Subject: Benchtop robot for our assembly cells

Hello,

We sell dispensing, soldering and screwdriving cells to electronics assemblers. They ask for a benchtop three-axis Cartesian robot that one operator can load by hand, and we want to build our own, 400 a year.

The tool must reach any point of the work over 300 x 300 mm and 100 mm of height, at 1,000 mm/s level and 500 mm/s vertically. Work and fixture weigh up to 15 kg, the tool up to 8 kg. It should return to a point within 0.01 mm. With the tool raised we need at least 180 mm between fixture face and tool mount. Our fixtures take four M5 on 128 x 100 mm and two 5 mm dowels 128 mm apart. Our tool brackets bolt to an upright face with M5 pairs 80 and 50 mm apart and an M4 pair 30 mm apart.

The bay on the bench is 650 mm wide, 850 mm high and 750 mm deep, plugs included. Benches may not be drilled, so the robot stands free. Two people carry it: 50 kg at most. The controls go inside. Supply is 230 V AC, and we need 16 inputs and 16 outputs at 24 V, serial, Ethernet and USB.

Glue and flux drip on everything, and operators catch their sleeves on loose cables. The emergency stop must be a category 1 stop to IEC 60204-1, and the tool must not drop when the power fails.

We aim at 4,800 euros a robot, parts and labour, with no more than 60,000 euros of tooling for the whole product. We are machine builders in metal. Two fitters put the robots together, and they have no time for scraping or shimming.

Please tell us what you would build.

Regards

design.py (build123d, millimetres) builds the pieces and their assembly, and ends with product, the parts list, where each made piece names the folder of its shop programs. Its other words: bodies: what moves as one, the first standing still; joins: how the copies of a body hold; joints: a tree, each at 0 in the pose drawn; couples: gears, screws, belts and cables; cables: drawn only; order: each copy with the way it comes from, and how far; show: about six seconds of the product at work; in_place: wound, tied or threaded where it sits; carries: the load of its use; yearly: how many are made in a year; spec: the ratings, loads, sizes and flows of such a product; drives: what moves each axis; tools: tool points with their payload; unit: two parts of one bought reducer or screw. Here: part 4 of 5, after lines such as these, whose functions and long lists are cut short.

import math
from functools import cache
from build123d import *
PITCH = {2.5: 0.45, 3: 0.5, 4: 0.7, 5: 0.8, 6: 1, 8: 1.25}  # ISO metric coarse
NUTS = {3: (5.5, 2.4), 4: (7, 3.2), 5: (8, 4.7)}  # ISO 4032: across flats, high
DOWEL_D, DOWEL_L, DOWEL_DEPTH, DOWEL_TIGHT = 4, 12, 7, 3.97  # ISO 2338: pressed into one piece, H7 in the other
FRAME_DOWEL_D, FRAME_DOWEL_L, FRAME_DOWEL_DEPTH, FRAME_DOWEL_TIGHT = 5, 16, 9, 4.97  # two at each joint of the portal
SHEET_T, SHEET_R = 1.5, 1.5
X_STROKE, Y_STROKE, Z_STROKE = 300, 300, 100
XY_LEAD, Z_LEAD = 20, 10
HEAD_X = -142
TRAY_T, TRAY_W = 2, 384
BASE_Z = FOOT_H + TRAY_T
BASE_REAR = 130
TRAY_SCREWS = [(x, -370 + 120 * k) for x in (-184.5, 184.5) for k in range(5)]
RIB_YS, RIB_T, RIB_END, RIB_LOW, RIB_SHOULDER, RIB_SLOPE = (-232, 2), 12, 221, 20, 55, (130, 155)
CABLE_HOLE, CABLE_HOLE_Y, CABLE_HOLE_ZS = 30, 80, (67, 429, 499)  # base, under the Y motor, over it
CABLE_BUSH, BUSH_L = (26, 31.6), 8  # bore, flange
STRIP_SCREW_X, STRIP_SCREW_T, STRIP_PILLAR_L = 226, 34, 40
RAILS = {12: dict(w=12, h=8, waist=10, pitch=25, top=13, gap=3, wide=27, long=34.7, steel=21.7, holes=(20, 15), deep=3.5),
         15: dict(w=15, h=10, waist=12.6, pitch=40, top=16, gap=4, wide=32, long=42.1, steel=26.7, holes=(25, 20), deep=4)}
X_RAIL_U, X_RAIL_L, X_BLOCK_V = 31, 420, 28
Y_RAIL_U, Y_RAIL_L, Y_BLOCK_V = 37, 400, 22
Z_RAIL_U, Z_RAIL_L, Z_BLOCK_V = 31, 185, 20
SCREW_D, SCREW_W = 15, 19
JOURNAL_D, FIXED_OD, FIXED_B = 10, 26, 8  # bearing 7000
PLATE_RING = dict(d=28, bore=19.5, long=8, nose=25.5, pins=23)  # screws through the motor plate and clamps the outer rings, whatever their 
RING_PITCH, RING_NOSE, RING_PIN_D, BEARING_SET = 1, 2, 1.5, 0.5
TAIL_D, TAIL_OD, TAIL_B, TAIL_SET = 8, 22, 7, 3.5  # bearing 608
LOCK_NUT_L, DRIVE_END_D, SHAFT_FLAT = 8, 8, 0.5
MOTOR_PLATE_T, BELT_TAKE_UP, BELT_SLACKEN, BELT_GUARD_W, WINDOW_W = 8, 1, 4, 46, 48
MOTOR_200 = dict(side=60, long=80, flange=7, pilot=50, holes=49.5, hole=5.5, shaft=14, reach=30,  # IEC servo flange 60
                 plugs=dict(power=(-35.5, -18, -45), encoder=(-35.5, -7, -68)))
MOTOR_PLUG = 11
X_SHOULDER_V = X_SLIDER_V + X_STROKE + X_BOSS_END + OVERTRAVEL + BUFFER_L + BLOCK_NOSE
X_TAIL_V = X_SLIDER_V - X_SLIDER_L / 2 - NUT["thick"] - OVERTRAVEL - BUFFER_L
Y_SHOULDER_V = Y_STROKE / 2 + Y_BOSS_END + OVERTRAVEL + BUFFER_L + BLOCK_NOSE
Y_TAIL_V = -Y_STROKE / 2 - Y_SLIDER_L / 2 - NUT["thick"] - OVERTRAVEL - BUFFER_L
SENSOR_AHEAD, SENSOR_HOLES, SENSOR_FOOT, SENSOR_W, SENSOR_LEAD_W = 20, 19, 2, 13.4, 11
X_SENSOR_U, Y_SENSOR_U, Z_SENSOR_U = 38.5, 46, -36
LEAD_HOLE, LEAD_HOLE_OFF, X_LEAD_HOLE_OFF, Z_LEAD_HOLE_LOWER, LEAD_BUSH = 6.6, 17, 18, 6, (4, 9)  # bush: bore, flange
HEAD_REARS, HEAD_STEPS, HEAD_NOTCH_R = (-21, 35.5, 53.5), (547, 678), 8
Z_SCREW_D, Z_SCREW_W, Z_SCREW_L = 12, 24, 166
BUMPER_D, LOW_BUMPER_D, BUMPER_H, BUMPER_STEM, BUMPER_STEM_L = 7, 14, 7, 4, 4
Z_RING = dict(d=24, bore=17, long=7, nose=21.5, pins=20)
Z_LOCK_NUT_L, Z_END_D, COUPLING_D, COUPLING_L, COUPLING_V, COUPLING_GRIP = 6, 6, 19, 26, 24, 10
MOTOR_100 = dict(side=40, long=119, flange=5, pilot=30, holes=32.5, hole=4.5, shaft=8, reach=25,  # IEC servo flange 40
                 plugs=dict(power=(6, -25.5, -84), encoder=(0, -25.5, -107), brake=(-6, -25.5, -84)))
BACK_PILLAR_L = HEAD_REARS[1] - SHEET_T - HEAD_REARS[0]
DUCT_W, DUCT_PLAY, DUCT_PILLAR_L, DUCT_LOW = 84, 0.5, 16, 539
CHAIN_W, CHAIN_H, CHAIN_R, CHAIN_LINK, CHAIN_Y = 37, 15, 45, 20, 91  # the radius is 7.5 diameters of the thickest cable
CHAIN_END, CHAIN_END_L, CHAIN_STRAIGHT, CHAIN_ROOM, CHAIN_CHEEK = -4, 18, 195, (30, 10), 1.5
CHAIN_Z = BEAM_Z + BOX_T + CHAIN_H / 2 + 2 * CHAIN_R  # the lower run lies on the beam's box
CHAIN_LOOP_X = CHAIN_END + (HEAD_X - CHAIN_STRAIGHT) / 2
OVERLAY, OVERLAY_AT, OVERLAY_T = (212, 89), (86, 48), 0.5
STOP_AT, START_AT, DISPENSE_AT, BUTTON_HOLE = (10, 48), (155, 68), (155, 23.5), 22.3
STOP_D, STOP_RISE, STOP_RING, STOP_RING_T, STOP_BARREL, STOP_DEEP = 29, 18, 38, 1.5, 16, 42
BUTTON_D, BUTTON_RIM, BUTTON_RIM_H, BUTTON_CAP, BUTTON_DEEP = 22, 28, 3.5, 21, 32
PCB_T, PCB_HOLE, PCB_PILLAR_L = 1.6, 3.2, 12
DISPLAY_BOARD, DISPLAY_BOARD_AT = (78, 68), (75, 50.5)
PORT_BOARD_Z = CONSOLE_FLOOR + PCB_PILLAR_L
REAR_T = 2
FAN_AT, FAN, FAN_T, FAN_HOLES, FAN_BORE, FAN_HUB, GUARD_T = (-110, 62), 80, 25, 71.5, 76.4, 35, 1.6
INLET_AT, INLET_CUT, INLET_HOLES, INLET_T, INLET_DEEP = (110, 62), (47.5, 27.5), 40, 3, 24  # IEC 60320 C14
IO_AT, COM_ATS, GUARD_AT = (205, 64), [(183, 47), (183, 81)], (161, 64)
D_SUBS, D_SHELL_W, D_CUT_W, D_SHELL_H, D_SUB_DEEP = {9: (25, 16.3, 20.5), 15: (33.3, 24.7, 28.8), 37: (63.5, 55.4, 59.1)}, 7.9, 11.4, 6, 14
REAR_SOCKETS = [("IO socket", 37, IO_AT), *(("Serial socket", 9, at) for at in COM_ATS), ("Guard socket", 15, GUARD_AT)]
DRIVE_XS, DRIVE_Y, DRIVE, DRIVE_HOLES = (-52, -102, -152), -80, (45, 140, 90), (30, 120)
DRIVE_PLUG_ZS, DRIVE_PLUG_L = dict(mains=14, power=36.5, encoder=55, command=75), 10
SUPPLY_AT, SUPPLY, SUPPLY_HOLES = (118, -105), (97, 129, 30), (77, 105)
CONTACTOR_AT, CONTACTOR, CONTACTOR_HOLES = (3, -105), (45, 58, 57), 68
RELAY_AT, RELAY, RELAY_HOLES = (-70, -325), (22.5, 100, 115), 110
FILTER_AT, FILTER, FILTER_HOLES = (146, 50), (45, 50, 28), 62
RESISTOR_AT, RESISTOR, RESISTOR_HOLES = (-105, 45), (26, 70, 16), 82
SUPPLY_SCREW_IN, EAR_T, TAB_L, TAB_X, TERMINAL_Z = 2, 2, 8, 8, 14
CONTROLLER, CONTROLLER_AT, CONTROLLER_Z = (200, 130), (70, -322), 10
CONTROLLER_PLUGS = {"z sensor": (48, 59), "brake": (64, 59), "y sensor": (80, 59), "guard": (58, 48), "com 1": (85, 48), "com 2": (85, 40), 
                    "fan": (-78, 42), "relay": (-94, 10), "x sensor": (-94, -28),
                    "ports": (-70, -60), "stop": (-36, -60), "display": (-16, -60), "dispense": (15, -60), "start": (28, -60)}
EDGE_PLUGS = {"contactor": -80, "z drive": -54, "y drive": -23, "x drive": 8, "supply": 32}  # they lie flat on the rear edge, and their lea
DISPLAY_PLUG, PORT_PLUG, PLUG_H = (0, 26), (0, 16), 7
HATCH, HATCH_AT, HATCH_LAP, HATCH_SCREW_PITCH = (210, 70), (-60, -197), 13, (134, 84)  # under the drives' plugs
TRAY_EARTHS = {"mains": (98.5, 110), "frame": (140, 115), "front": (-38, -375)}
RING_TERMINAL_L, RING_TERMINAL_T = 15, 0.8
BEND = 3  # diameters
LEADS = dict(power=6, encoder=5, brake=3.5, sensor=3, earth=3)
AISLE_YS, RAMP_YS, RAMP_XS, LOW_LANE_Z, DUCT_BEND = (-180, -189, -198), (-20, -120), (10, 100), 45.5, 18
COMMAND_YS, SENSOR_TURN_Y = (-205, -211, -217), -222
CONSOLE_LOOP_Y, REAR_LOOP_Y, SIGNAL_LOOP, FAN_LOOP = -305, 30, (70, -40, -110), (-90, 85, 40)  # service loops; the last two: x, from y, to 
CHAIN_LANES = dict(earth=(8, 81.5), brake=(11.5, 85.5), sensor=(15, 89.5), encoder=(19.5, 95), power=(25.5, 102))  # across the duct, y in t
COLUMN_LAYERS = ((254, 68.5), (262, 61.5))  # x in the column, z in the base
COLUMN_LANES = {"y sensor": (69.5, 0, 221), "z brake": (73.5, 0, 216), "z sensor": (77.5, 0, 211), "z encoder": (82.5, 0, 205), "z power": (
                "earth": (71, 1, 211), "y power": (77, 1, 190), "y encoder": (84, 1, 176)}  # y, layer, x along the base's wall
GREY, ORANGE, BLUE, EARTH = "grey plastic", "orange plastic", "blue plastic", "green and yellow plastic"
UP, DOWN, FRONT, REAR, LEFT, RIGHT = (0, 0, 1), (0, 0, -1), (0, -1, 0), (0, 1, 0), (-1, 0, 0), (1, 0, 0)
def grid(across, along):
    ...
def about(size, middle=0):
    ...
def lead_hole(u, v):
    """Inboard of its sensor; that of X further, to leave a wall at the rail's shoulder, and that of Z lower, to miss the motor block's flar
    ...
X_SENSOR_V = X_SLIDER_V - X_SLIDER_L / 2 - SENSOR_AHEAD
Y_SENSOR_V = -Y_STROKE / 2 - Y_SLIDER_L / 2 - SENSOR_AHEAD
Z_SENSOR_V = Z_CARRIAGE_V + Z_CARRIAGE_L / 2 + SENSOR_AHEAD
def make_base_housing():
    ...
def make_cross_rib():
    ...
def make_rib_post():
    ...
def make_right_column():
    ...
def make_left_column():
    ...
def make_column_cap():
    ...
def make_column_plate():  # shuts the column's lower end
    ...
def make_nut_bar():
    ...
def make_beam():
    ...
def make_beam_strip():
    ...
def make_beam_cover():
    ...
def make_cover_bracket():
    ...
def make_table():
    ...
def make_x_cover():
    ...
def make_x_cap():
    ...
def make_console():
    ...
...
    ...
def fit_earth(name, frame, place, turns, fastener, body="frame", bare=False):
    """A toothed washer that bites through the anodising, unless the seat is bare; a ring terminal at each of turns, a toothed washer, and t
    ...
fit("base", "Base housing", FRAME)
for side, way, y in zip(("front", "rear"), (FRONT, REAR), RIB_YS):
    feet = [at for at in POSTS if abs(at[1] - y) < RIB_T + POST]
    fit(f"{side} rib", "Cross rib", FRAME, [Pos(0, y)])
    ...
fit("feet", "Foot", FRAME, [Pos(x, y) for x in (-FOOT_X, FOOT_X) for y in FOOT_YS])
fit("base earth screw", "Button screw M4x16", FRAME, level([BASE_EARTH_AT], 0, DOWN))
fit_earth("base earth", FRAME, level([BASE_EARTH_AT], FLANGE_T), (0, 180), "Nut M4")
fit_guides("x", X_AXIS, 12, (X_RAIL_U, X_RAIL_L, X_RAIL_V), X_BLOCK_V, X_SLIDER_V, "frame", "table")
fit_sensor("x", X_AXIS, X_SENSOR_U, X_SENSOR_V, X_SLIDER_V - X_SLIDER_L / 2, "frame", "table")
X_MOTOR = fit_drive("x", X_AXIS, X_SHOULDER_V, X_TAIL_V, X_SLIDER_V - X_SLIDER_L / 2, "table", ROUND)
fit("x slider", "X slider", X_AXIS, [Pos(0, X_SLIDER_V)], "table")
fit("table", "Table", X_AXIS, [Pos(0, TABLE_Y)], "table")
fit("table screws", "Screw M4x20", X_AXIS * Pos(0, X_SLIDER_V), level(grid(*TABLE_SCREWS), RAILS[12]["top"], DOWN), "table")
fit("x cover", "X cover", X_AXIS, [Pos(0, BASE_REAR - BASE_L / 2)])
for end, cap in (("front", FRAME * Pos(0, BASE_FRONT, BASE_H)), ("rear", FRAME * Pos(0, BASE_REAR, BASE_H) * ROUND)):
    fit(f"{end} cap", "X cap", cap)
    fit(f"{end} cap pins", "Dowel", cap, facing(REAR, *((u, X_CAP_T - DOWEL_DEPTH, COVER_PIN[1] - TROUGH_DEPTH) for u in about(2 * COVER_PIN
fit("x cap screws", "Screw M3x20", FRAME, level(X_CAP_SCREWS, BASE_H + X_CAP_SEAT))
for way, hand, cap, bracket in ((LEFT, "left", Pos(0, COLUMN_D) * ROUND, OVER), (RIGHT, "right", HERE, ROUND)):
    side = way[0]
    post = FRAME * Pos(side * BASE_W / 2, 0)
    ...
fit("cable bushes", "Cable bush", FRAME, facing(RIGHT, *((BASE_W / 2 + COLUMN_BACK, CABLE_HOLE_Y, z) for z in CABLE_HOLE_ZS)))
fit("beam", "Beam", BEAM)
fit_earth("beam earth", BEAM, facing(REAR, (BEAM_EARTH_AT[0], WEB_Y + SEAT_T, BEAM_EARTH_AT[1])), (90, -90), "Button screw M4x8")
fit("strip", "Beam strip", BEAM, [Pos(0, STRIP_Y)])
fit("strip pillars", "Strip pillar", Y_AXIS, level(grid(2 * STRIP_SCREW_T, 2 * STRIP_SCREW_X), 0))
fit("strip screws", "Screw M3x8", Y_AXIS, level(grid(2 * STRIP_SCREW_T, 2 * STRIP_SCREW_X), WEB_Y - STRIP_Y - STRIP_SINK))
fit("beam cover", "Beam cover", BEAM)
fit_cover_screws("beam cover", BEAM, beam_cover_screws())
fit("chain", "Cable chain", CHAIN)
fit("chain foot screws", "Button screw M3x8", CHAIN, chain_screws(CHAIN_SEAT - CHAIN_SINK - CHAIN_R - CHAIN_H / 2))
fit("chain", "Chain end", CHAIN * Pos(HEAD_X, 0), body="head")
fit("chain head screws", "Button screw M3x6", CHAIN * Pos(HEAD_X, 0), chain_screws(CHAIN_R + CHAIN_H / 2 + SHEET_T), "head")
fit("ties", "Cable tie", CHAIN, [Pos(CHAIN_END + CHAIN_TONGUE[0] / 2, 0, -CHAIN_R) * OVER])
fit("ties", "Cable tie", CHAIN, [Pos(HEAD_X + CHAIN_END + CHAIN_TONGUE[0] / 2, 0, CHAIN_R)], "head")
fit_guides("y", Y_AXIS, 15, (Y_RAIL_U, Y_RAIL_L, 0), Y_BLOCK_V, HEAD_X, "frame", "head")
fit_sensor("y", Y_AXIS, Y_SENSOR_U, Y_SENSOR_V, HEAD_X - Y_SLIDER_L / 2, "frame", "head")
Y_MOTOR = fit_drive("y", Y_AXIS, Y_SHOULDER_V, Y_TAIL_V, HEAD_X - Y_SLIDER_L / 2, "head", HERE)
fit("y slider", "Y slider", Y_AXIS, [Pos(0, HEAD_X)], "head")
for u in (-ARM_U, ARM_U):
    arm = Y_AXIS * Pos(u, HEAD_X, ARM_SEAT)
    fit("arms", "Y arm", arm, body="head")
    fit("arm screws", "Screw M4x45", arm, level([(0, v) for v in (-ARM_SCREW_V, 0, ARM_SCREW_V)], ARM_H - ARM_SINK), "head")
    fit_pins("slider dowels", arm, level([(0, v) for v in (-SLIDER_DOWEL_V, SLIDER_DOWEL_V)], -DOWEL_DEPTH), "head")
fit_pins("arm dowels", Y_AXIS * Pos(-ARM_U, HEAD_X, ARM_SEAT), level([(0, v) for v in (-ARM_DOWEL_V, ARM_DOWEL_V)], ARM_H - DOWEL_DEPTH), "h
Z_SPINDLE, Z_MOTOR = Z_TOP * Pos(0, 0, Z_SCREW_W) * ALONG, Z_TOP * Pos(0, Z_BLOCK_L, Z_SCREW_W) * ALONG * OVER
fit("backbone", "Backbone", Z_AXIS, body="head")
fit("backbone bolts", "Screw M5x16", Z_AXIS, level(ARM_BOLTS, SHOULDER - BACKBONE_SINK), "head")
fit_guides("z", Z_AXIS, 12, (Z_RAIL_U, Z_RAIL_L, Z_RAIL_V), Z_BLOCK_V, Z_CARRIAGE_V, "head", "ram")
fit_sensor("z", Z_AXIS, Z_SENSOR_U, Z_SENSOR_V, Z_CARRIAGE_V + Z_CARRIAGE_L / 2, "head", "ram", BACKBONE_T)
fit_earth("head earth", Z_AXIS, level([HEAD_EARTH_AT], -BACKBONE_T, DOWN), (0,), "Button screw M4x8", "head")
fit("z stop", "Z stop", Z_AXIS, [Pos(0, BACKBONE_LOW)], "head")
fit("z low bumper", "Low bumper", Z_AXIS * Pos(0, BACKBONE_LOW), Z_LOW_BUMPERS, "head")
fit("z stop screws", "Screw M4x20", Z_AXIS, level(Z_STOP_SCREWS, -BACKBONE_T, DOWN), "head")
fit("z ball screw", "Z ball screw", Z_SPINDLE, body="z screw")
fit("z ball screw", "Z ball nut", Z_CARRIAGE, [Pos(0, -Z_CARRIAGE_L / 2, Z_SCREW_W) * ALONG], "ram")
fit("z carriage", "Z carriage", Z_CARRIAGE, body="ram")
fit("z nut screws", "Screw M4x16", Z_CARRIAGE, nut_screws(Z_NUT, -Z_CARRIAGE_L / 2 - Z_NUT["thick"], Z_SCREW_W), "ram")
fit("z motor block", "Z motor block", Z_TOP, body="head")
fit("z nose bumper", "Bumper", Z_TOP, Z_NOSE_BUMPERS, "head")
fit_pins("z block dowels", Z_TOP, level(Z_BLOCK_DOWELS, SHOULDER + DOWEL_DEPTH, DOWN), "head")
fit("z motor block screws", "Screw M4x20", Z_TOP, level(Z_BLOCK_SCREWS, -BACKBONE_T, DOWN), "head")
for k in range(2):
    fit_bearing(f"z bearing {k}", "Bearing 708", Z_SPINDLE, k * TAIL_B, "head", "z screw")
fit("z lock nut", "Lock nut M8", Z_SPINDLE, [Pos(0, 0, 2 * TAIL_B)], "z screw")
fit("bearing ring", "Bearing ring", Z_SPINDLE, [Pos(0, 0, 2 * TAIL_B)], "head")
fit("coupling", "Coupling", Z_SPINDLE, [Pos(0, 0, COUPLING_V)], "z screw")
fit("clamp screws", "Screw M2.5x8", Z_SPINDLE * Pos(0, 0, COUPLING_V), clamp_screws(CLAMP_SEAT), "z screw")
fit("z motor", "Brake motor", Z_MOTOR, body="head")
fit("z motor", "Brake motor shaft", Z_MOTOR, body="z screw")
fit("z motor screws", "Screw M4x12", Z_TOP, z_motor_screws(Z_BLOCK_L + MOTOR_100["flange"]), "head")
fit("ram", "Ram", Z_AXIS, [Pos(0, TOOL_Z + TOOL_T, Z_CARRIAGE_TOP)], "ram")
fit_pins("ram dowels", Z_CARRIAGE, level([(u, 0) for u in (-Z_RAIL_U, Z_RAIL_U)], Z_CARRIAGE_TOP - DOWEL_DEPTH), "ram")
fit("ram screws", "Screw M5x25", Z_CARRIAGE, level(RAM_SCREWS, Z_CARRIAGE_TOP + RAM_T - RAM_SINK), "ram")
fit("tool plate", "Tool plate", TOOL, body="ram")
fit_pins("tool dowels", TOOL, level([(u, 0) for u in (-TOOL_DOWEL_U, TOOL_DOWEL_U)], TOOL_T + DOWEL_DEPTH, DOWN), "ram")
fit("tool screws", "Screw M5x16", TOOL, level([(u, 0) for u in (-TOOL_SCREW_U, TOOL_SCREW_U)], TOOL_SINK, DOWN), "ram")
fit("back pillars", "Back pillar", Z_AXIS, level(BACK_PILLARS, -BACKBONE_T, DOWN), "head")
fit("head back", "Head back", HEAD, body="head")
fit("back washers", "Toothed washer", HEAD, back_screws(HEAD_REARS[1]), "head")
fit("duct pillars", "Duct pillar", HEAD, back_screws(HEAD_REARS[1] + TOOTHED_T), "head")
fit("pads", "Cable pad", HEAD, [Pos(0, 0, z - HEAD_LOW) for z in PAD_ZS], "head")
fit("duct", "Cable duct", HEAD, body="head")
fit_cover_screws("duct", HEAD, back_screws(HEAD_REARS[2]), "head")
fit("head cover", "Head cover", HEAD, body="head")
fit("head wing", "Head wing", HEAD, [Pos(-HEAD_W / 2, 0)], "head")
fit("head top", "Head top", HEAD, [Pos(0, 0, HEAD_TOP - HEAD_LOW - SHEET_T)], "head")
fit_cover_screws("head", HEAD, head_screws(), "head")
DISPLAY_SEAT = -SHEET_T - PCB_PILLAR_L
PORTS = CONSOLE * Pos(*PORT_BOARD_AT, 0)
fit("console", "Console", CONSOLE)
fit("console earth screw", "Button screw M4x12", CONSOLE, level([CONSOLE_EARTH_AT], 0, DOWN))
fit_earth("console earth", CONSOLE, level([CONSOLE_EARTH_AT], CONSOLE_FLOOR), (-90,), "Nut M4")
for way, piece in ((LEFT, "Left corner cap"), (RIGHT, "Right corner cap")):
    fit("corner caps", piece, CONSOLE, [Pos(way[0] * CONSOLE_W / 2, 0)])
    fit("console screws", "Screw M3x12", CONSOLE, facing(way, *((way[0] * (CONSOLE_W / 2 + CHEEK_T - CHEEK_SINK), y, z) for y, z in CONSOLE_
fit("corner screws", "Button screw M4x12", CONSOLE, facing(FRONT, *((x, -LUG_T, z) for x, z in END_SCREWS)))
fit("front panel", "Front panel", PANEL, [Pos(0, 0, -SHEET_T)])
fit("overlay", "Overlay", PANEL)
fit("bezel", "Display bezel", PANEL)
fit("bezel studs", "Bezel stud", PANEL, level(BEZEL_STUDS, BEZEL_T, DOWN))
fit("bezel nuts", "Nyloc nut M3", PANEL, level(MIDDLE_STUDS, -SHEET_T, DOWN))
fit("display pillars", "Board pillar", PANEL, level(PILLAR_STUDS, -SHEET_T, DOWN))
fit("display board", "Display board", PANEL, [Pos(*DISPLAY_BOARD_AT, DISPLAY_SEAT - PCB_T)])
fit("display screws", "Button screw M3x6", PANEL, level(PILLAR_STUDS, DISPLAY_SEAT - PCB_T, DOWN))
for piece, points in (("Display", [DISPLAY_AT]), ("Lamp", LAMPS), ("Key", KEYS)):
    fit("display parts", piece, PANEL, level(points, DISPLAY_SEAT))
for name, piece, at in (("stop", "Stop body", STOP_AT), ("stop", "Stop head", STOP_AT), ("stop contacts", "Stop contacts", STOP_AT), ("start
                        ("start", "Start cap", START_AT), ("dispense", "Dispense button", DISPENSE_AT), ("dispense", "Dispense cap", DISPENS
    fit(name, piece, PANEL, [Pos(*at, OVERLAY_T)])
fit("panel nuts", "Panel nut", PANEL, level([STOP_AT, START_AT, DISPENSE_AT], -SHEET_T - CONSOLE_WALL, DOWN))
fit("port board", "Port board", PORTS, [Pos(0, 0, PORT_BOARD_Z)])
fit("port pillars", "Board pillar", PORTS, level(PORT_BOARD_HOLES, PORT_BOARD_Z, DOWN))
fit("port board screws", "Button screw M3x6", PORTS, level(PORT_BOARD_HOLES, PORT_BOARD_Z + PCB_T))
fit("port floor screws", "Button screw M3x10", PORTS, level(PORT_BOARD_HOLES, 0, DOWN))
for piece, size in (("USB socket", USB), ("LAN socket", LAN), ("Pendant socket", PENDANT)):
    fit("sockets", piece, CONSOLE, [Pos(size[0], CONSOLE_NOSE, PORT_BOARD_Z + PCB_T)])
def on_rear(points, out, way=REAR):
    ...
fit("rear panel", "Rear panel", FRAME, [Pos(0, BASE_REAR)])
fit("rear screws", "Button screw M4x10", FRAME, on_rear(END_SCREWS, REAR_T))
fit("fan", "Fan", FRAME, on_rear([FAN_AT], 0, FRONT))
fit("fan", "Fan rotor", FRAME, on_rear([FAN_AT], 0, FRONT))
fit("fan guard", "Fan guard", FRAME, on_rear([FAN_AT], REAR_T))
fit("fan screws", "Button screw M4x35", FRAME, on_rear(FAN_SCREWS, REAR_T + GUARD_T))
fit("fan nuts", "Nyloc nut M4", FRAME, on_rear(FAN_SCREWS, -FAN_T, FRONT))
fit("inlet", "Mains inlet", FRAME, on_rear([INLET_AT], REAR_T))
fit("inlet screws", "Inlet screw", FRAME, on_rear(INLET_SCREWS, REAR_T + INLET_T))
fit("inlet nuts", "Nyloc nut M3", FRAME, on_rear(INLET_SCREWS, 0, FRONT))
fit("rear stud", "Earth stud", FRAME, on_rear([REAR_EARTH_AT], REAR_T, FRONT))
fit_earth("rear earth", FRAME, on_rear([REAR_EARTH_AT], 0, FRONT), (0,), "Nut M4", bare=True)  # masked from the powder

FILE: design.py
for piece, ways, at in REAR_SOCKETS:
    fit("d-subs", piece, FRAME, on_rear([at], 0))
    fit("jack screws", "Jack screw", FRAME, on_rear([(at[0], z) for z in about(D_SUBS[ways][0], at[1])], REAR_T))

# Tray
fit("tray", "Tray", FRAME, [Pos(0, 0, -TRAY_T)])
fit("tray screws", "Button screw M4x8", FRAME, level(TRAY_SCREWS, -TRAY_T, DOWN))
fit("clinch nuts", "Clinch nut", FRAME, level(EAR_SCREWS, -TRAY_T, DOWN))
fit("clinch nuts", "Clinch nut", FRAME, level(HATCH_SCREWS, 0))
fit("hatch", "Hatch", FRAME, [Pos(*HATCH_AT, -2 * TRAY_T)])
fit("hatch screws", "Button screw M4x8", FRAME, level(HATCH_SCREWS, -2 * TRAY_T, DOWN))
fit("posts", "Clinch standoff", FRAME, level(CONTROLLER_POSTS, -TRAY_T))
fit("earth studs", "Earth stud", FRAME, level(TRAY_EARTHS.values(), -TRAY_T))
for name, turn in (("mains", 0), ("frame", 90), ("front", 180)):
    fit_earth(f"{name} earth", FRAME, level([TRAY_EARTHS[name]], 0), (turn,), "Nut M4", bare=True)
for piece, points in (("Servo drive", [(x, DRIVE_Y) for x in DRIVE_XS]), ("Power supply", [SUPPLY_AT]), ("Contactor", [CONTACTOR_AT]), ("Line filter", [FILTER_AT]),
                      ("Safety relay", [RELAY_AT]), ("Braking resistor", [RESISTOR_AT])):
    fit("units", piece, FRAME, level(points, 0))
fit("drive screws", "Button screw M4x8", FRAME, level(DRIVE_SCREWS, -TRAY_T, DOWN))
fit("supply screws", "Button screw M3x4", FRAME, level(SUPPLY_SCREWS, -TRAY_T, DOWN))
fit("ear screws", "Button screw M4x6", FRAME, level(EAR_SCREWS, EAR_T))
fit("controller", "Controller board", FRAME, [Pos(*CONTROLLER_AT, CONTROLLER_Z)])
fit("controller screws", "Button screw M3x6", FRAME, level(CONTROLLER_POSTS, CONTROLLER_Z + PCB_T))


# ---------------------------------------------------------------- cables

def spot(frame, *at):
    return tuple((FRAME.inverse() * frame * Pos(*at)).position)


def cable(d, *corners, finish="black rubber"):
    """Straight runs between corners (x, y, z) or (x, y, z, radius) in the base's frame, bent round at each; a name changes the body."""
    body, nodes = "frame", []
    for corner in corners:
        if isinstance(corner, str):
            body = corner
        else:
            nodes.append((body, Vector(corner[:3]) + (0, 0, BASE_Z), corner[3] if len(corner) > 3 else BEND * d))
    ways = [(b[1] - a[1]).normalized() for a, b in zip(nodes, nodes[1:])]
    through = [(nodes[0][0], nodes[0][1], ways[0])]
    for (body, at, radius), a, b in zip(nodes[1:], ways, ways[1:]):
        reach = radius * math.tan(math.radians(a.get_angle(b)) / 2)
        through += [(body, at - a * reach, a), (body, at + b * reach, b)]
    through.append((nodes[-1][0], nodes[-1][1], ways[-1]))
    apart = [p for p, before in zip(through, [None, *through]) if not before or (p[1] - before[1]).length > 0.5]
    return {"d": d, "finish": finish, "through": [[body, [round(c, 2) for c in at], [round(c, 4) for c in way]] for body, at, way in apart]}


def to_board(plug, z):
    x, y = (a + b for a, b in zip(CONTROLLER_AT, CONTROLLER_PLUGS[plug]))
    return (x, y, z), (x, y, CONTROLLER_Z + PCB_T + PLUG_H)


def under_rib(plug, y, z):
    """Down at y from the height z, and under the front rib into the controller's rear edge."""
    x, low = CONTROLLER_AT[0] + EDGE_PLUGS[plug], CONTROLLER_Z + PCB_T + 3
    return (x, y, z), (x, y, low), (x, CONTROLLER_AT[1] + CONTROLLER[1] / 2, low)


def looped(x, z, plug):
    """A console lead's service loop, which lets the console lie before the base."""
    over, end = to_board(plug, z)
    return (x, CONSOLE_LOOP_Y, z), (over[0], CONSOLE_LOOP_Y, z), over, end


def bowed(x, z, loop, plug):
    """A rear panel lead's service loop, and its way over the ribs' shoulders. The guard's goes round the serial leads."""
    (out, start, stop), (over, end) = loop, to_board(plug, z)
    turns = [(x, CONSOLE_LOOP_Y, z), (over[0], CONSOLE_LOOP_Y, z)] if plug == "guard" else [(x, *over[1:])]
    return (x, start, z), (out, start, z), (out, stop, z), (x, stop, z), *turns, over, end


def to_drive(k, plug, across=0):
    """Along the aisle before the drives, and into a socket of drive k."""
    x, z = DRIVE_XS[k] + across, DRIVE_PLUG_ZS[plug]
    return (x, AISLE_YS[k], z), (x, DRIVE_Y - DRIVE[1] / 2 - DRIVE_PLUG_L, z)


def along_wall(x, z, k, plug):
    return (x, RAMP_YS[0], z), (x, RAMP_YS[1], DRIVE_PLUG_ZS[plug]), (x, AISLE_YS[k], DRIVE_PLUG_ZS[plug]), *to_drive(k, plug)


def down_column(lane, z):
    """From the beam through the right column to a lane along the base's wall."""
    y, layer, x = COLUMN_LANES[lane]
    return (COLUMN_LAYERS[layer][0], y, z), (COLUMN_LAYERS[layer][0], y, COLUMN_LAYERS[layer][1]), (x, y, COLUMN_LAYERS[layer][1])


def through_chain(lead, z):
    """From the head's top down the duct's wall and round the chain."""
    u, y = CHAIN_LANES[lead]
    x, wall, low = HEAD_X + u, HEAD_REARS[2] - SHEET_T - LEADS[lead] / 2, CHAIN_Z - 2 * CHAIN_R
    return ((x, wall, z), (x, wall, CHAIN_Z, DUCT_BEND), (x, y, CHAIN_Z), (CHAIN_LOOP_X - CHAIN_R, y, CHAIN_Z, CHAIN_R), (CHAIN_LOOP_X - CHAIN_R, y, low, CHAIN_R),
            "frame", (CHAIN_END - CHAIN_END_L, y, low), (RAMP_XS[0], y, low))


def under_motor(lane):
    return (RAMP_XS[1], COLUMN_LANES[lane][0], CABLE_HOLE_ZS[1]), *down_column(lane, CABLE_HOLE_ZS[1])


def lug(name, k=0, out=14):
    """The mouth of a ring terminal, and a point straight out from it."""
    return [spot(list(FITTED[f"{name} earth rings"].values())[k], 0, -RING_TERMINAL_L - far, 2.5) for far in (0, out)]


def plug_of(frame, motor, plug, way):
    return spot(frame, *(at + side * MOTOR_PLUG / 2 for at, side in zip(motor["plugs"][plug], way)))


def sensor_lead(frame, u, v, depth):
    return spot(frame, u - math.copysign(SENSOR_W / 2, u), v, SENSOR_LEAD_W), spot(frame, *lead_hole(u, v), SENSOR_LEAD_W), spot(frame, *lead_hole(u, v), -depth)


def panel_lead(d, at, depth, plug):
    start, bend = (spot(PANEL, *at, -depth - out) for out in (0, 4 * d))
    return cable(d, start, bend, *looped(bend[0], bend[2], plug), finish=GREY)


def axis_cables():
    for plug, finish in (("power", ORANGE), ("encoder", BLUE)):
        d, z, end = LEADS[plug], DRIVE_PLUG_ZS[plug], plug_of(X_MOTOR, MOTOR_200, plug, DOWN)
        ramp = [(end[0], RAMP_YS[0], end[2]), (end[0], RAMP_YS[1], z)] if abs(end[2] - z) > 1 else []
        yield cable(d, end, *ramp, (end[0], AISLE_YS[0], z), *to_drive(0, plug), finish=finish)
        end = plug_of(Y_MOTOR, MOTOR_200, plug, UP)
        lane = down_column(f"y {plug}", end[2])
        yield cable(d, end, (lane[0][0], *end[1:]), *lane[1:], *along_wall(*lane[-1][::2], 1, plug), finish=finish)
        end = plug_of(Z_MOTOR, MOTOR_100, plug, FRONT)
        lane = *through_chain(plug, end[2]), *under_motor(f"z {plug}")
        yield cable(d, "head", end, *lane, *along_wall(*lane[-1][::2], 2, plug), finish=finish)
    for k, axis in enumerate("xyz"):
        over, *low = under_rib(f"{axis} drive", COMMAND_YS[k], DRIVE_PLUG_ZS["command"])
        yield cable(5, to_drive(k, "command")[1], (DRIVE_XS[k], *over[1:]), over, *low, finish=GREY)
    end = plug_of(Z_MOTOR, MOTOR_100, "brake", FRONT)
    lead, over = sensor_lead(Z_AXIS, Z_SENSOR_U, Z_SENSOR_V, 30), HEAD_STEPS[1] + 14
    y_lead = sensor_lead(Y_AXIS, Y_SENSOR_U, Y_SENSOR_V, 20)
    for plug, kind, lane in (("brake", "brake", ("head", end, *through_chain("brake", end[2]), *under_motor("z brake"))),
                             ("z sensor", "sensor", ("head", *lead, (*lead[2][:2], over), (HEAD_X + CHAIN_LANES["sensor"][0], lead[2][1], over),
                                                     *through_chain("sensor", over), *under_motor("z sensor"))),
                             ("y sensor", "sensor", (*y_lead, (RAMP_XS[0], *y_lead[2][1:]), *under_motor("y sensor")))):
        x, _, z = lane[-1]
        yield cable(LEADS[kind], *lane, (x, SENSOR_TURN_Y - 2 * (x - COLUMN_LANES["z encoder"][2]), z), *to_board(plug, z))
    lead = sensor_lead(X_AXIS, X_SENSOR_U, X_SENSOR_V, 25)
    yield cable(LEADS["sensor"], *lead, *to_board("x sensor", 60))


def earth_cables():
    def earth(*corners):
        return cable(LEADS["earth"], *corners, finish=EARTH)

    x, y, (low, high) = INLET_AT[0] - 11.5, BASE_REAR + REAR_T - INLET_DEEP - TAB_L, about(LEADS["earth"], INLET_AT[1])
    end = lug("mains")[0]
    yield earth((x, y, low), (x, REAR_LOOP_Y, low), (x, REAR_LOOP_Y, end[2]), end)
    end = lug("rear")[0]
    yield earth((x, y, high), (x, y - 12, high), (end[0], y - 12, high), (*end[:2], high), end)
    near, far, over = lug("frame", out=19), lug("base", out=10), 32
    yield earth(*near, (*near[1][:2], over), (near[1][0], far[1][1], over), (*far[1][:2], over), *far[::-1])
    (x, y, z), far, over = lug("front")[0], lug("console", out=20), 24
    yield earth((x, y, z), (x, CONSOLE_LOOP_Y + 15, z), (x, CONSOLE_LOOP_Y + 15, over), (x, far[0][1], over), *far[::-1])
    near, far, lane = lug("beam"), lug("base", 1), down_column("earth", CABLE_HOLE_ZS[2])
    yield earth(*near, (RAMP_XS[1], lane[0][1], near[0][2]), (RAMP_XS[1] + 10, *lane[0][1:]), *lane, (*lane[-1][:2], far[0][2]), far[0])
    start, over = lug("head")[0], HEAD_STEPS[1] + 8
    yield earth("head", start, (*start[:2], over), *through_chain("earth", over), *lug("beam", 1)[::-1])


def mains_cables():
    tabs, (x, y), z = BASE_REAR + REAR_T - INLET_DEEP - TAB_L, FILTER_AT, TERMINAL_Z
    line, load, supply = y + FILTER[1] / 2 + TAB_L, y - FILTER[1] / 2 - TAB_L, SUPPLY_AT[1] + SUPPLY[1] / 2
    (cx, cy), entry, low = CONTACTOR_AT, CONTACTOR[2] - 17, DRIVE_PLUG_ZS["mains"]
    near, far, switch, high = cy - CONTACTOR[1] / 2, cy + CONTACTOR[1] / 2, INLET_AT[0] + 14, INLET_AT[1]
    yield cable(5, (switch, tabs, high), (switch, REAR_LOOP_Y, high), (x + TAB_X, REAR_LOOP_Y, high), (x + TAB_X, line + 18, high), (x + TAB_X, line + 18, z), (x + TAB_X, line, z))
    yield cable(5, (x + TAB_X, load, z), (x + TAB_X, supply, z))
    yield cable(5, (x - TAB_X, load, z), (x - TAB_X, load - 31, z), (cx + 8, load - 31, z), (cx + 8, far + 36, z), (cx + 8, far + 10, entry), (cx + 8, far, entry))
    yield cable(5, (cx + 8, near, entry), (cx + 8, near - 16, entry), (cx + 8, AISLE_YS[0], low), *to_drive(0, "mains", 7))
    for k in range(2):
        yield cable(5, *to_drive(k, "mains", -7)[::-1], (DRIVE_XS[k + 1] + 7, AISLE_YS[k], low), to_drive(k + 1, "mains", 7)[1])
    yield cable(4, (DRIVE_XS[1], RESISTOR_AT[1] - RESISTOR[1] / 2, 10), (DRIVE_XS[1], DRIVE_Y + DRIVE[1] / 2, 10), finish="white plastic")
    over, *down = under_rib("supply", COMMAND_YS[2], LOW_LANE_Z)
    yield cable(4, (over[0], supply, z), (over[0], supply + 15, z), (over[0], supply + 15, over[2]), over, *down, finish="red plastic")
    over, *down = under_rib("contactor", COMMAND_YS[2], LOW_LANE_Z)
    yield cable(4, (over[0], near, over[2]), over, *down, finish="red plastic")
    (x, y), (over, end) = (RELAY_AT[0], RELAY_AT[1] + RELAY[1] / 2), to_board("relay", 66)
    yield cable(6, (x, y, over[2]), (x, y + 19, over[2]), (over[0], y + 19, over[2]), over, end, finish="yellow plastic")
    x, y, z = FAN_AT[0] - FAN / 2, BASE_REAR - FAN_T / 2, FAN_AT[1] + 26
    lane, (over, end) = bowed(x - 35, z, FAN_LOOP, "fan")[:4], to_board("fan", z)
    yield cable(2.5, (x, y, z), (x - 35, y, z), *lane, (x - 35, RIB_YS[0] - 16, z), (over[0], RIB_YS[0] - 16, z), over, end)


def signal_cables():
    for plug, d, (x, z), lane in (("io", 7, (IO_AT[0], IO_AT[1] + 24), None), ("com 1", 3, COM_ATS[1], None), ("com 2", 3, COM_ATS[0], 74), ("guard", 5, (GUARD_AT[0], GUARD_AT[1] - 2), None)):
        ramp = [(x, REAR_LOOP_Y + 25, z), (x, REAR_LOOP_Y, lane)] if lane else []
        yield cable(d, (x, BASE_REAR - D_SUB_DEEP, z), *ramp, *bowed(x, lane or z, SIGNAL_LOOP, plug), finish=GREY)
    yield panel_lead(4, STOP_AT, STOP_DEEP - OVERLAY_T, "stop")
    yield panel_lead(3, START_AT, BUTTON_DEEP - OVERLAY_T, "start")
    yield panel_lead(3, DISPENSE_AT, BUTTON_DEEP - OVERLAY_T, "dispense")
    yield panel_lead(3, [a + b for a, b in zip(DISPLAY_BOARD_AT, DISPLAY_PLUG)], PCB_T + PLUG_H - DISPLAY_SEAT, "display")
    end, lane, z = spot(PORTS, *PORT_PLUG, PORT_BOARD_Z + PCB_T + PLUG_H), RELAY_AT[0] + RELAY[0], 42
    yield cable(5, end, (*end[:2], z), (lane, end[1], z), *looped(lane, z, "ports"), finish=GREY)


if __name__ == "__main__":
    assembly = Compound(children=[
        *[place * make_base_housing() for place in PLACES["Base housing"]],  # Base housing
        *[place * make_cross_rib() for place in PLACES["Cross rib"]],  # Cross rib
        *[place * make_rib_post() for place in PLACES["Rib post"]],  # Rib post
        *[place * make_sensor_flag() for place in PLACES["Sensor flag"]],  # Sensor flag
        *[place * make_bearing_block() for place in PLACES["Bearing block"]],  # Bearing block
        *[place * make_tail_block() for place in PLACES["Tail block"]],  # Tail block
        *[place * make_motor_plate() for place in PLACES["Motor plate"]],  # Motor plate
        *[place * make_plate_ring() for place in PLACES["Plate ring"]],  # Plate ring
        *[place * make_belt_guard() for place in PLACES["Belt guard"]],  # Belt guard
        *[place * make_x_slider() for place in PLACES["X slider"]],  # X slider
        *[place * make_table() for place in PLACES["Table"]],  # Table
        *[place * make_x_cover() for place in PLACES["X cover"]],  # X cover

        *[place * make_x_cap() for place in PLACES["X cap"]],  # X cap
        *[place * make_nut_bar() for place in PLACES["Nut bar"]],  # Nut bar
        *[place * make_left_column() for place in PLACES["Left column"]],  # Left column
        *[place * make_column_cap() for place in PLACES["Column cap"]],  # Column cap
        *[place * make_column_plate() for place in PLACES["Column plate"]],  # Column plate
        *[place * make_cover_bracket() for place in PLACES["Cover bracket"]],  # Cover bracket
        *[place * make_right_column() for place in PLACES["Right column"]],  # Right column
        *[place * make_beam() for place in PLACES["Beam"]],  # Beam
        *[place * make_beam_strip() for place in PLACES["Beam strip"]],  # Beam strip
        *[place * make_beam_cover() for place in PLACES["Beam cover"]],  # Beam cover
        *[place * make_y_slider() for place in PLACES["Y slider"]],  # Y slider
        *[place * make_y_arm() for place in PLACES["Y arm"]],  # Y arm
        *[place * make_backbone() for place in PLACES["Backbone"]],  # Backbone
        *[place * make_z_stop() for place in PLACES["Z stop"]],  # Z stop
        *[place * make_z_carriage() for place in PLACES["Z carriage"]],  # Z carriage
        *[place * make_z_motor_block() for place in PLACES["Z motor block"]],  # Z motor block
        *[place * make_bearing_ring() for place in PLACES["Bearing ring"]],  # Bearing ring
        *[place * make_ram() for place in PLACES["Ram"]],  # Ram
        *[place * make_tool_plate() for place in PLACES["Tool plate"]],  # Tool plate
        *[place * make_head_back() for place in PLACES["Head back"]],  # Head back
        *[place * make_cable_duct() for place in PLACES["Cable duct"]],  # Cable duct
        *[place * make_cable_pad() for place in PLACES["Cable pad"]],  # Cable pad
        *[place * make_head_cover() for place in PLACES["Head cover"]],  # Head cover
        *[place * make_head_wing() for place in PLACES["Head wing"]],  # Head wing
        *[place * make_head_top() for place in PLACES["Head top"]],  # Head top
        *[place * make_console() for place in PLACES["Console"]],  # Console
        *[place * make_left_corner_cap() for place in PLACES["Left corner cap"]],  # Left corner cap
        *[place * make_right_corner_cap() for place in PLACES["Right corner cap"]],  # Right corner cap
        *[place * make_front_panel() for place in PLACES["Front panel"]],  # Front panel
        *[place * make_overlay() for place in PLACES["Overlay"]],  # Overlay
        *[place * make_display_bezel() for place in PLACES["Display bezel"]],  # Display bezel
        *[place * make_display_board() for place in PLACES["Display board"]],  # Display board
        *[place * make_port_board() for place in PLACES["Port board"]],  # Port board
        *[place * make_rear_panel() for place in PLACES["Rear panel"]],  # Rear panel
        *[place * make_tray() for place in PLACES["Tray"]],  # Tray
        *[place * make_hatch() for place in PLACES["Hatch"]],  # Hatch
        *[place * make_controller_board() for place in PLACES["Controller board"]],  # Controller board
        *[place * make_foot() for place in PLACES["Foot"]],  # Foot
        *[place * make_rail(12, X_RAIL_L) for place in PLACES["X rail"]],  # X rail
        *[place * make_guide_block(12) for place in PLACES["X guide block"]],  # X guide block
        *[place * make_sensor() for place in PLACES["Home sensor"]],  # Home sensor
        *[place * make_ball_screw(X_SHOULDER_V - X_TAIL_V) for place in PLACES["X ball screw"]],  # X ball screw
        *[place * make_ball_nut() for place in PLACES["X ball nut"]],  # X ball nut
        *[place * make_buffer() for place in PLACES["Buffer"]],  # Buffer
        *[place * make_bumper(BUMPER_D) for place in PLACES["Bumper"]],  # Bumper
        *[place * make_bumper(LOW_BUMPER_D) for place in PLACES["Low bumper"]],  # Low bumper
        *[place * make_outer_ring(JOURNAL_D, FIXED_OD, FIXED_B) for place in PLACES["Bearing 7000 outer ring"]],  # Bearing 7000 outer ring
        *[place * make_inner_ring(JOURNAL_D, FIXED_OD, FIXED_B) for place in PLACES["Bearing 7000 inner ring"]],  # Bearing 7000 inner ring
        *[place * make_outer_ring(TAIL_D, TAIL_OD, TAIL_B) for place in PLACES["Bearing 608 outer ring"]],  # Bearing 608 outer ring
        *[place * make_inner_ring(TAIL_D, TAIL_OD, TAIL_B) for place in PLACES["Bearing 608 inner ring"]],  # Bearing 608 inner ring
        *[place * make_circlip() for place in PLACES["Circlip"]],  # Circlip
        *[place * make_parallel_key() for place in PLACES["Parallel key"]],  # Parallel key
        *[place * make_lock_nut(JOURNAL_D, LOCK_NUT_L) for place in PLACES["Lock nut M10"]],  # Lock nut M10
        *[place * make_motor() for place in PLACES["Servo motor"]],  # Servo motor
        *[place * make_motor_shaft() for place in PLACES["Servo motor shaft"]],  # Servo motor shaft
        *[place * make_pulley(DRIVE_END_D) for place in PLACES["Screw pulley"]],  # Screw pulley
        *[place * make_pulley(MOTOR_200["shaft"]) for place in PLACES["Motor pulley"]],  # Motor pulley
        *[place * make_belt() for place in PLACES["Belt"]],  # Belt
        *[place * make_dowel(DOWEL_D, DOWEL_L) for place in PLACES["Dowel"]],  # Dowel
        *[place * make_dowel(FRAME_DOWEL_D, FRAME_DOWEL_L) for place in PLACES["Frame dowel"]],  # Frame dowel
        *[place * make_diamond_pin(DOWEL_D, DOWEL_L) for place in PLACES["Diamond pin"]],  # Diamond pin
        *[place * make_diamond_pin(FRAME_DOWEL_D, FRAME_DOWEL_L) for place in PLACES["Frame diamond pin"]],  # Frame diamond pin
        *[place * make_pillar(3, STRIP_PILLAR_L, 6) for place in PLACES["Strip pillar"]],  # Strip pillar
        *[place * make_chain() for place in PLACES["Cable chain"]],  # Cable chain
        *[place * make_chain_end() for place in PLACES["Chain end"]],  # Chain end
        *[place * make_cable_tie() for place in PLACES["Cable tie"]],  # Cable tie
        *[place * make_cable_bush(CABLE_HOLE, *CABLE_BUSH) for place in PLACES["Cable bush"]],  # Cable bush
        *[place * make_cable_bush(LEAD_HOLE, *LEAD_BUSH) for place in PLACES["Lead bush"]],  # Lead bush
        *[place * make_rail(15, Y_RAIL_L) for place in PLACES["Y rail"]],  # Y rail
        *[place * make_guide_block(15) for place in PLACES["Y guide block"]],  # Y guide block
        *[place * make_ball_screw(Y_SHOULDER_V - Y_TAIL_V) for place in PLACES["Y ball screw"]],  # Y ball screw
        *[place * make_ball_nut() for place in PLACES["Y ball nut"]],  # Y ball nut
        *[place * make_rail(12, Z_RAIL_L) for place in PLACES["Z rail"]],  # Z rail
        *[place * make_guide_block(12) for place in PLACES["Z guide block"]],  # Z guide block
        *[place * make_z_ball_screw() for place in PLACES["Z ball screw"]],  # Z ball screw
        *[place * make_z_ball_nut() for place in PLACES["Z ball nut"]],  # Z ball nut
        *[place * make_outer_ring(TAIL_D, TAIL_OD, TAIL_B) for place in PLACES["Bearing 708 outer ring"]],  # Bearing 708 outer ring
        *[place * make_inner_ring(TAIL_D, TAIL_OD, TAIL_B) for place in PLACES["Bearing 708 inner ring"]],  # Bearing 708 inner ring
        *[place * make_lock_nut(TAIL_D, Z_LOCK_NUT_L) for place in PLACES["Lock nut M8"]],  # Lock nut M8
        *[place * make_coupling() for place in PLACES["Coupling"]],  # Coupling
        *[place * make_z_motor() for place in PLACES["Brake motor"]],  # Brake motor
        *[place * make_z_motor_shaft() for place in PLACES["Brake motor shaft"]],  # Brake motor shaft
        *[place * make_pillar(4, BACK_PILLAR_L, 8) for place in PLACES["Back pillar"]],  # Back pillar
        *[place * make_pillar(4, DUCT_PILLAR_L, 8) for place in PLACES["Duct pillar"]],  # Duct pillar
        *[place * make_stud(3, 8) for place in PLACES["Bezel stud"]],  # Bezel stud
        *[place * make_pillar(3, PCB_PILLAR_L) for place in PLACES["Board pillar"]],  # Board pillar
        *[place * make_display() for place in PLACES["Display"]],  # Display
        *[place * make_lamp() for place in PLACES["Lamp"]],  # Lamp
        *[place * make_key() for place in PLACES["Key"]],  # Key
        *[place * make_stop_body() for place in PLACES["Stop body"]],  # Stop body
        *[place * make_stop_head() for place in PLACES["Stop head"]],  # Stop head
        *[place * make_stop_contacts() for place in PLACES["Stop contacts"]],  # Stop contacts
        *[place * make_button() for place in PLACES["Start button"]],  # Start button
        *[place * make_button_cap() for place in PLACES["Start cap"]],  # Start cap
        *[place * make_button() for place in PLACES["Dispense button"]],  # Dispense button
        *[place * make_button_cap() for place in PLACES["Dispense cap"]],  # Dispense cap
        *[place * make_panel_nut() for place in PLACES["Panel nut"]],  # Panel nut
        *[place * make_usb_socket() for place in PLACES["USB socket"]],  # USB socket
        *[place * make_lan_socket() for place in PLACES["LAN socket"]],  # LAN socket
        *[place * make_pendant_socket() for place in PLACES["Pendant socket"]],  # Pendant socket
        *[place * make_fan() for place in PLACES["Fan"]],  # Fan
        *[place * make_fan_rotor() for place in PLACES["Fan rotor"]],  # Fan rotor
        *[place * make_fan_guard() for place in PLACES["Fan guard"]],  # Fan guard
        *[place * make_inlet() for place in PLACES["Mains inlet"]],  # Mains inlet
        *[place * make_stud(4, 10) for place in PLACES["Earth stud"]],  # Earth stud
        *[place * make_toothed_washer(4) for place in PLACES["Toothed washer"]],  # Toothed washer
        *[place * make_toothed_washer(6) for place in PLACES["Toothed washer M6"]],  # Toothed washer M6
        *[place * make_ring_terminal() for place in PLACES["Ring terminal"]],  # Ring terminal
        *[place * make_d_sub(37) for place in PLACES["IO socket"]],  # IO socket
        *[place * make_jack_screw() for place in PLACES["Jack screw"]],  # Jack screw
        *[place * make_d_sub(9) for place in PLACES["Serial socket"]],  # Serial socket
        *[place * make_d_sub(15) for place in PLACES["Guard socket"]],  # Guard socket
        *[place * make_clinch_nut() for place in PLACES["Clinch nut"]],  # Clinch nut
        *[place * make_clinch_standoff() for place in PLACES["Clinch standoff"]],  # Clinch standoff
        *[place * make_drive() for place in PLACES["Servo drive"]],  # Servo drive
        *[place * make_supply() for place in PLACES["Power supply"]],  # Power supply
        *[place * make_contactor() for place in PLACES["Contactor"]],  # Contactor
        *[place * make_relay() for place in PLACES["Safety relay"]],  # Safety relay
        *[place * make_filter() for place in PLACES["Line filter"]],  # Line filter
        *[place * make_resistor() for place in PLACES["Braking resistor"]],  # Braking resistor
        *[place * make_inlet_screw() for place in PLACES["Inlet screw"]],  # Inlet screw
        *[place * make_button_screw(3, 4) for place in PLACES["Button screw M3x4"]],  # Button screw M3x4
        *[place * make_button_screw(3, 6) for place in PLACES["Button screw M3x6"]],  # Button screw M3x6
        *[place * make_button_screw(3, 8) for place in PLACES["Button screw M3x8"]],  # Button screw M3x8
        *[place * make_button_screw(3, 10) for place in PLACES["Button screw M3x10"]],  # Button screw M3x10
        *[place * make_button_screw(4, 6) for place in PLACES["Button screw M4x6"]],  # Button screw M4x6
        *[place * make_button_screw(4, 8) for place in PLACES["Button screw M4x8"]],  # Button screw M4x8
        *[place * make_button_screw(4, 10) for place in PLACES["Button screw M4x10"]],  # Button screw M4x10
        *[place * make_button_screw(4, 12) for place in PLACES["Button screw M4x12"]],  # Button screw M4x12
        *[place * make_button_screw(4, 16) for place in PLACES["Button screw M4x16"]],  # Button screw M4x16
        *[place * make_button_screw(4, 35) for place in PLACES["Button screw M4x35"]],  # Button screw M4x35
        *[place * make_nut(4) for place in PLACES["Nut M4"]],  # Nut M4
        *[place * make_nyloc_nut(3) for place in PLACES["Nyloc nut M3"]],  # Nyloc nut M3
        *[place * make_nyloc_nut(4) for place in PLACES["Nyloc nut M4"]],  # Nyloc nut M4
        *[place * make_nyloc_nut(5) for place in PLACES["Nyloc nut M5"]],  # Nyloc nut M5
        *[place * make_bolt(5, 25) for place in PLACES["Bolt M5x25"]],  # Bolt M5x25
        *[place * make_cap_screw(2.5, 8) for place in PLACES["Screw M2.5x8"]],  # Screw M2.5x8
        *[place * make_cap_screw(3, 8) for place in PLACES["Screw M3x8"]],  # Screw M3x8
        *[place * make_cap_screw(3, 10) for place in PLACES["Screw M3x10"]],  # Screw M3x10
        *[place * make_cap_screw(3, 12) for place in PLACES["Screw M3x12"]],  # Screw M3x12
        *[place * make_cap_screw(3, 20) for place in PLACES["Screw M3x20"]],  # Screw M3x20
        *[place * make_cap_screw(4, 10) for place in PLACES["Screw M4x10"]],  # Screw M4x10
        *[place * make_cap_screw(4, 12) for place in PLACES["Screw M4x12"]],  # Screw M4x12
        *[place * make_cap_screw(4, 16) for place in PLACES["Screw M4x16"]],  # Screw M4x16
        *[place * make_cap_screw(4, 20) for place in PLACES["Screw M4x20"]],  # Screw M4x20
        *[place * make_cap_screw(4, 45) for place in PLACES["Screw M4x45"]],  # Screw M4x45
        *[place * make_cap_screw(5, 16) for place in PLACES["Screw M5x16"]],  # Screw M5x16
        *[place * make_cap_screw(5, 25) for place in PLACES["Screw M5x25"]],  # Screw M5x25
        *[place * make_cap_screw(6, 16) for place in PLACES["Screw M6x16"]],  # Screw M6x16
        *[place * make_cap_screw(6, 20) for place in PLACES["Screw M6x20"]],  # Screw M6x20
        *[place * make_set_screw(5) for place in PLACES["Set screw M4x5"]],  # Set screw M4x5
        *[place * make_set_screw(8) for place in PLACES["Set screw M4x8"]],  # Set screw M4x8
        *[place * make_washer() for place in PLACES["Washer M5"]],  # Washer M5
    ])


# ---------------------------------------------------------------- the product

def made(material, finish, *names, **more):
    return {name: {"folder": name.lower().replace(" ", "_"), "material": material, "finish": finish, **more} for name in names}


def bought(name, material, finish, grams, *threads, **more):
    return {"bought": name, "material": material, "finish": finish, "grams": grams, **({"threads": list(threads)} if threads else {}), **more}


def thread(d, start, end, male=False, pitch=None):
    ends = [list(at) if isinstance(at, tuple) else [0, 0, at] for at in (start, end)]
    return {"male": male, "d": d, "pitch": pitch or PITCH[d], "from": ends[0], "to": ends[1]}


def tapped_at(d, points, start, end):
    return [thread(d, (x, y, start), (x, y, end)) for x, y in points]


def threads_at(d, places, depth):
    return [thread(d, tuple(at.position), tuple((at * Pos(0, 0, -depth)).position)) for at in places]


def standoff(d, length, stud, grams):
    name = f"male-female hexagon standoff M{d} x {length:g} + {stud}, {NUTS[d][0]} across flats, steel"
    return bought(name, "steel", "zinc steel", grams, thread(d, 0, -stud, True), thread(d, length, length - 2 * d - 2))


def guide(axis, size, length):
    rail, (load, grams, per_mm) = RAILS[size], {12: (2.84, 34, 0.65), 15: (4.61, 59, 1.06)}[size]
    name = f"miniature profile rail {size}, cut to {length}, with two standard carriages of {load} kN"
    return {f"{axis} rail": bought(name, "bearing steel", "#c9cbce steel", round(per_mm * length)),
            f"{axis} guide block": bought(name, "bearing steel", "ground steel", grams, *tapped_at(3, grid(*rail["holes"]), rail["top"], rail["top"] - rail["deep"]))}


def ball_screw(axis, d, lead, length, nut_grams, lock):
    name = f"ball screw and nut {d} x {lead}, rolled C7, thread {length:g} long"
    return {f"{axis} ball screw": bought(name, "bearing steel", "bright steel", round(0.0058 * d * d * (length + 20)), lock),
            f"{axis} ball nut": bought(name, "bearing steel", "grey steel", nut_grams)}


def bearing(number, name, grams):
    return {f"Bearing {number} {part} ring": bought(name, "bearing steel", "ground steel", round(share * grams, 1)) for part, share in (("outer", 0.7), ("inner", 0.3))}


def push_button(name, contacts, colour, finish):
    unit = f"push button 22 mm, momentary, {contacts} NO, 24 V, {colour}"
    return {f"{name} button": bought(unit, "stainless steel", "stainless steel", 24, thread(BUTTON_D, -1, -20, True, 1)), f"{name} cap": bought(unit, "PC", finish, 1)}


def copies(*names):
    return [copy for name in names for copy in FITTED[name]]


def one(name, k=0):
    return copies(name)[k]


def join(how, name, to, k=0):
    return [[copy, one(to, k), how] for copy in copies(name)]


def axis_of(place, way=UP):
    return [round(c, 4) + 0 for c in (place * Pos(*way)).position - place.position]


def put(name, travel, way=None, only=slice(None)):
    """Steps for the copies of that name: from way, or else each along its own axis."""
    ways = {}
    for copy, place in list(FITTED[name].items())[only]:
        ways.setdefault(tuple(way or axis_of(place)), []).append(copy)
    return [{"put": names, "from": list(way), "travel": travel} for way, names in ways.items()]


def first(name, only=slice(None)):
    return [{"put": copies(name)[only]}]


def group(name, travel, way, *steps):
    return [{"group": name, "steps": [step for some in steps for step in some]}, {"put": [f"@{name}"], "from": list(way), "travel": travel}]


def earth_steps(name):
    rings = [step for k in range(len(copies(f"{name} earth rings"))) for step in put(f"{name} earth rings", 15, only=slice(k, k + 1))]
    return [*put(f"{name} earth seat", 15), *rings, *put(f"{name} earth washer", 15), *put(f"{name} earth fastener", 15)]


def cover_steps(name, travel):
    return [*put(f"{name} washers", travel), *put(f"{name} screws", travel)]


def rib_steps(side, way, travel):
    """From its end of the base. The rib is drawn up to the trough first and clamped to its posts last, so that it bends nothing."""
    return [*put(f"{side} posts", travel + 20, way), *put(f"{side} post screws", 20), *put(f"{side} rib", travel, way), *put(f"{side} rib screws", 60),
            *put(f"{side} post washers", travel), *put(f"{side} post bolts", travel + 20)]


def column_steps(hand, way, *more):
    return [*group(f"{hand} post", 60, way, first(f"{hand} column"), put(f"{hand} bracket", 40, (-way[0], 0, 0)), put(f"{hand} bracket screws", 40),
                   put(f"{hand} column plate", 20, DOWN), put(f"{hand} plate screws", 20), *more),
            *put(f"{hand} column washer", 50), *put(f"{hand} base bolts", 70)]


def guide_steps(axis, out, end, travel):
    return [*put(f"{axis} rails", 60, out), *put(f"{axis} rail screws", 60), *put(f"{axis} blocks {int(end > 0) ^ 1}", travel, end_way(axis, end)),
            *put(f"{axis} blocks {int(end > 0)}", travel, end_way(axis, end))]


def end_way(axis, end):
    return axis_of({"x": X_AXIS, "y": Y_AXIS, "z": Z_AXIS}[axis], (0, end, 0))


def drive_steps(axis, out, slider):
    """Guides, screw, motor and belt of X or Y; out is the open side of its housing, slider the steps that thread it on the screw."""
    on, off = end_way(axis, 1), end_way(axis, -1)
    wheel = lambda shaft: group(f"{axis} {shaft} wheel", 40, on, first(f"{axis} {shaft} pulley"), put(f"{axis} {shaft} set screws", 20))
    end = lambda name, travel, way: group(f"{axis} {name} end", travel, way, first(f"{axis} {name} block"), put(f"{axis} {name} buffer", 20), put(f"{axis} {name} dowels", 20))
    return [
        *guide_steps(axis, out, -1, 160), *put(f"{axis} sensor", 60, out), *put(f"{axis} sensor screws", 60), *put(f"{axis} lead bush", 20),
        *group(f"{axis} screw unit", 80, out,
               first(f"{axis} ball screw"), slider, put(f"{axis} nut screws", 60), put(f"{axis} flag", 70, off), put(f"{axis} flag screws", 70),
               end("bearing", 90, on), put(f"{axis} bearing 0", 60, on), put(f"{axis} bearing 1", 60, on), put(f"{axis} lock nut", 40, on),
               end("tail", 40, off), put(f"{axis} tail bearing", 20, off), put(f"{axis} circlip", 10, off)),
        *put(f"{axis} block screws", 60), *put(f"{axis} end screws", 130),
        *group(f"{axis} motor unit", 130, on,
               first(f"{axis} motor plate"), put(f"{axis} motor", 50, off), put(f"{axis} motor washers", 30), put(f"{axis} motor bolts", 50), put(f"{axis} motor nuts", 90)),
        *put(f"{axis} guard", 40, on), *put(f"{axis} plate screws", 60), *put(f"{axis} plate ring", 40, on), *put(f"{axis} key", 50),
        *wheel("screw"), *put(f"{axis} belt", 40, on), *wheel("motor")]


def drive_joins(axis):
    return [pair for name in ("bearing", "tail") for part in ("buffer", "dowels") for pair in join("press", f"{axis} {name} {part}", f"{axis} {name} block")]


def drive_joints(axis):
    return [{"name": body, "type": "hinge", "on": "frame", "moves": body, "at": [round(c, 2) for c in place.position], "axis": axis_of(place)}
            for body in (f"{axis} screw", f"{axis} motor") for place in FITTED[f"{body} pulley"].values()]


def drive_couples(axis):
    return [{"follows": f"{axis} screw", "drive": axis, "ratio": -360 / XY_LEAD, "between": copies(f"{axis} ball screw"), "unit": True},
            {"follows": f"{axis} motor", "drive": f"{axis} screw", "between": [one(f"{axis} motor pulley"), one(f"{axis} screw pulley")], "belt": one(f"{axis} belt")}]


def thrust(torque, lead):
    return round(torque * math.tau * 0.9 / lead * 1000)


def point(frame, *at):
    return [round(c, 2) for c in (frame * Pos(*at)).position]


OUT, IN = axis_of(PANEL), axis_of(PANEL, DOWN)
ANODISED, WHITE = "#d4d6d8 aluminium", "#ececec paint"
SERVO_200 = "AC servo motor 200 W 200 V, flange 60, 0.64 N m, 3000 rpm, 17-bit encoder"
SERVO_100 = "AC servo motor 100 W 200 V, flange 40, 0.32 N m, 3000 rpm, 17-bit encoder, 24 V spring brake 0.41 N m"
STOP = "emergency stop button 22 mm, 29 mm head, twist release, 2 NC"
CHAIN_NAME = f"cable chain 10 x 30 inside, bend radius {CHAIN_R}, 15 links, with end brackets, the moving one with brass M3 inserts"
AXIAL_FAN = "fan 24 V 2.4 W, 80 x 80 x 25, ribbed frame"
STANDARDS = {"Screw": "ISO4762", "Button screw": "ISO7380", "Set screw": "ISO4026", "Bolt": "ISO4017", "Nut": "ISO4032", "Nyloc nut": "ISO10511", "Washer": "ISO7089"}

Y_RANGE = [-Y_STROKE / 2 - HEAD_X, Y_STROKE / 2 - HEAD_X]

product = {
    "name": "Benchtop three-axis Cartesian robot",
    "yearly": 400,
    "pieces": {
        **made("aluminium 6063-T6", ANODISED, "Base housing", "Left column", "Right column", "Beam", "Beam strip", "X cover", "Table", "Console"),
        **made("aluminium 6061-T6", "aluminium", "Cross rib", "Rib post"),
        **made("aluminium 6061-T6", ANODISED, "X slider", "Y slider", "Y arm", "Bearing block", "Tail block", "Backbone", "Z carriage", "Z stop", "Ram", "Tool plate"),
        **made("aluminium 6061-T6", ANODISED, "Motor plate", threads=[thread(PLATE_RING["d"], *((0, v, SCREW_W) for v in (MOTOR_PLATE_T, 0)), pitch=RING_PITCH)]),
        **made("aluminium 6061-T6", ANODISED, "Z motor block",
               threads=[thread(Z_RING["d"], *((0, 2 * TAIL_B + v, Z_SCREW_W) for v in (Z_RING["long"] + 1, RING_NOSE)), pitch=RING_PITCH)]),
        **made("aluminium 6061-T6", "#dedede paint", "X cap", "Left corner cap", "Right corner cap"),
        **made("aluminium 5052-H32", ANODISED, "Beam cover"),
        **made("aluminium 5052-H32", "#bfc0c2 paint", "Display bezel"),
        **made("steel DC01", WHITE, "Head cover", "Head wing", "Head top", "Head back", "Cable duct", "Rear panel", "Column plate"),
        **made("steel DC01", "#fafafa paint", "Front panel"),
        **made("galvanised steel DX51D", "zinc steel", "Tray", "Hatch"),
        **made("mild steel S235", "zinc steel", "Nut bar", "Cover bracket"),
        **made("steel DC01", "zinc steel", "Belt guard"),
        **made("rubber EPDM", "black rubber", "Cable pad"),
        **made("free-cutting steel 11SMnPb30", "blackened steel", "Bearing ring", threads=[thread(Z_RING["d"], RING_NOSE, Z_RING["long"], True, RING_PITCH)]),
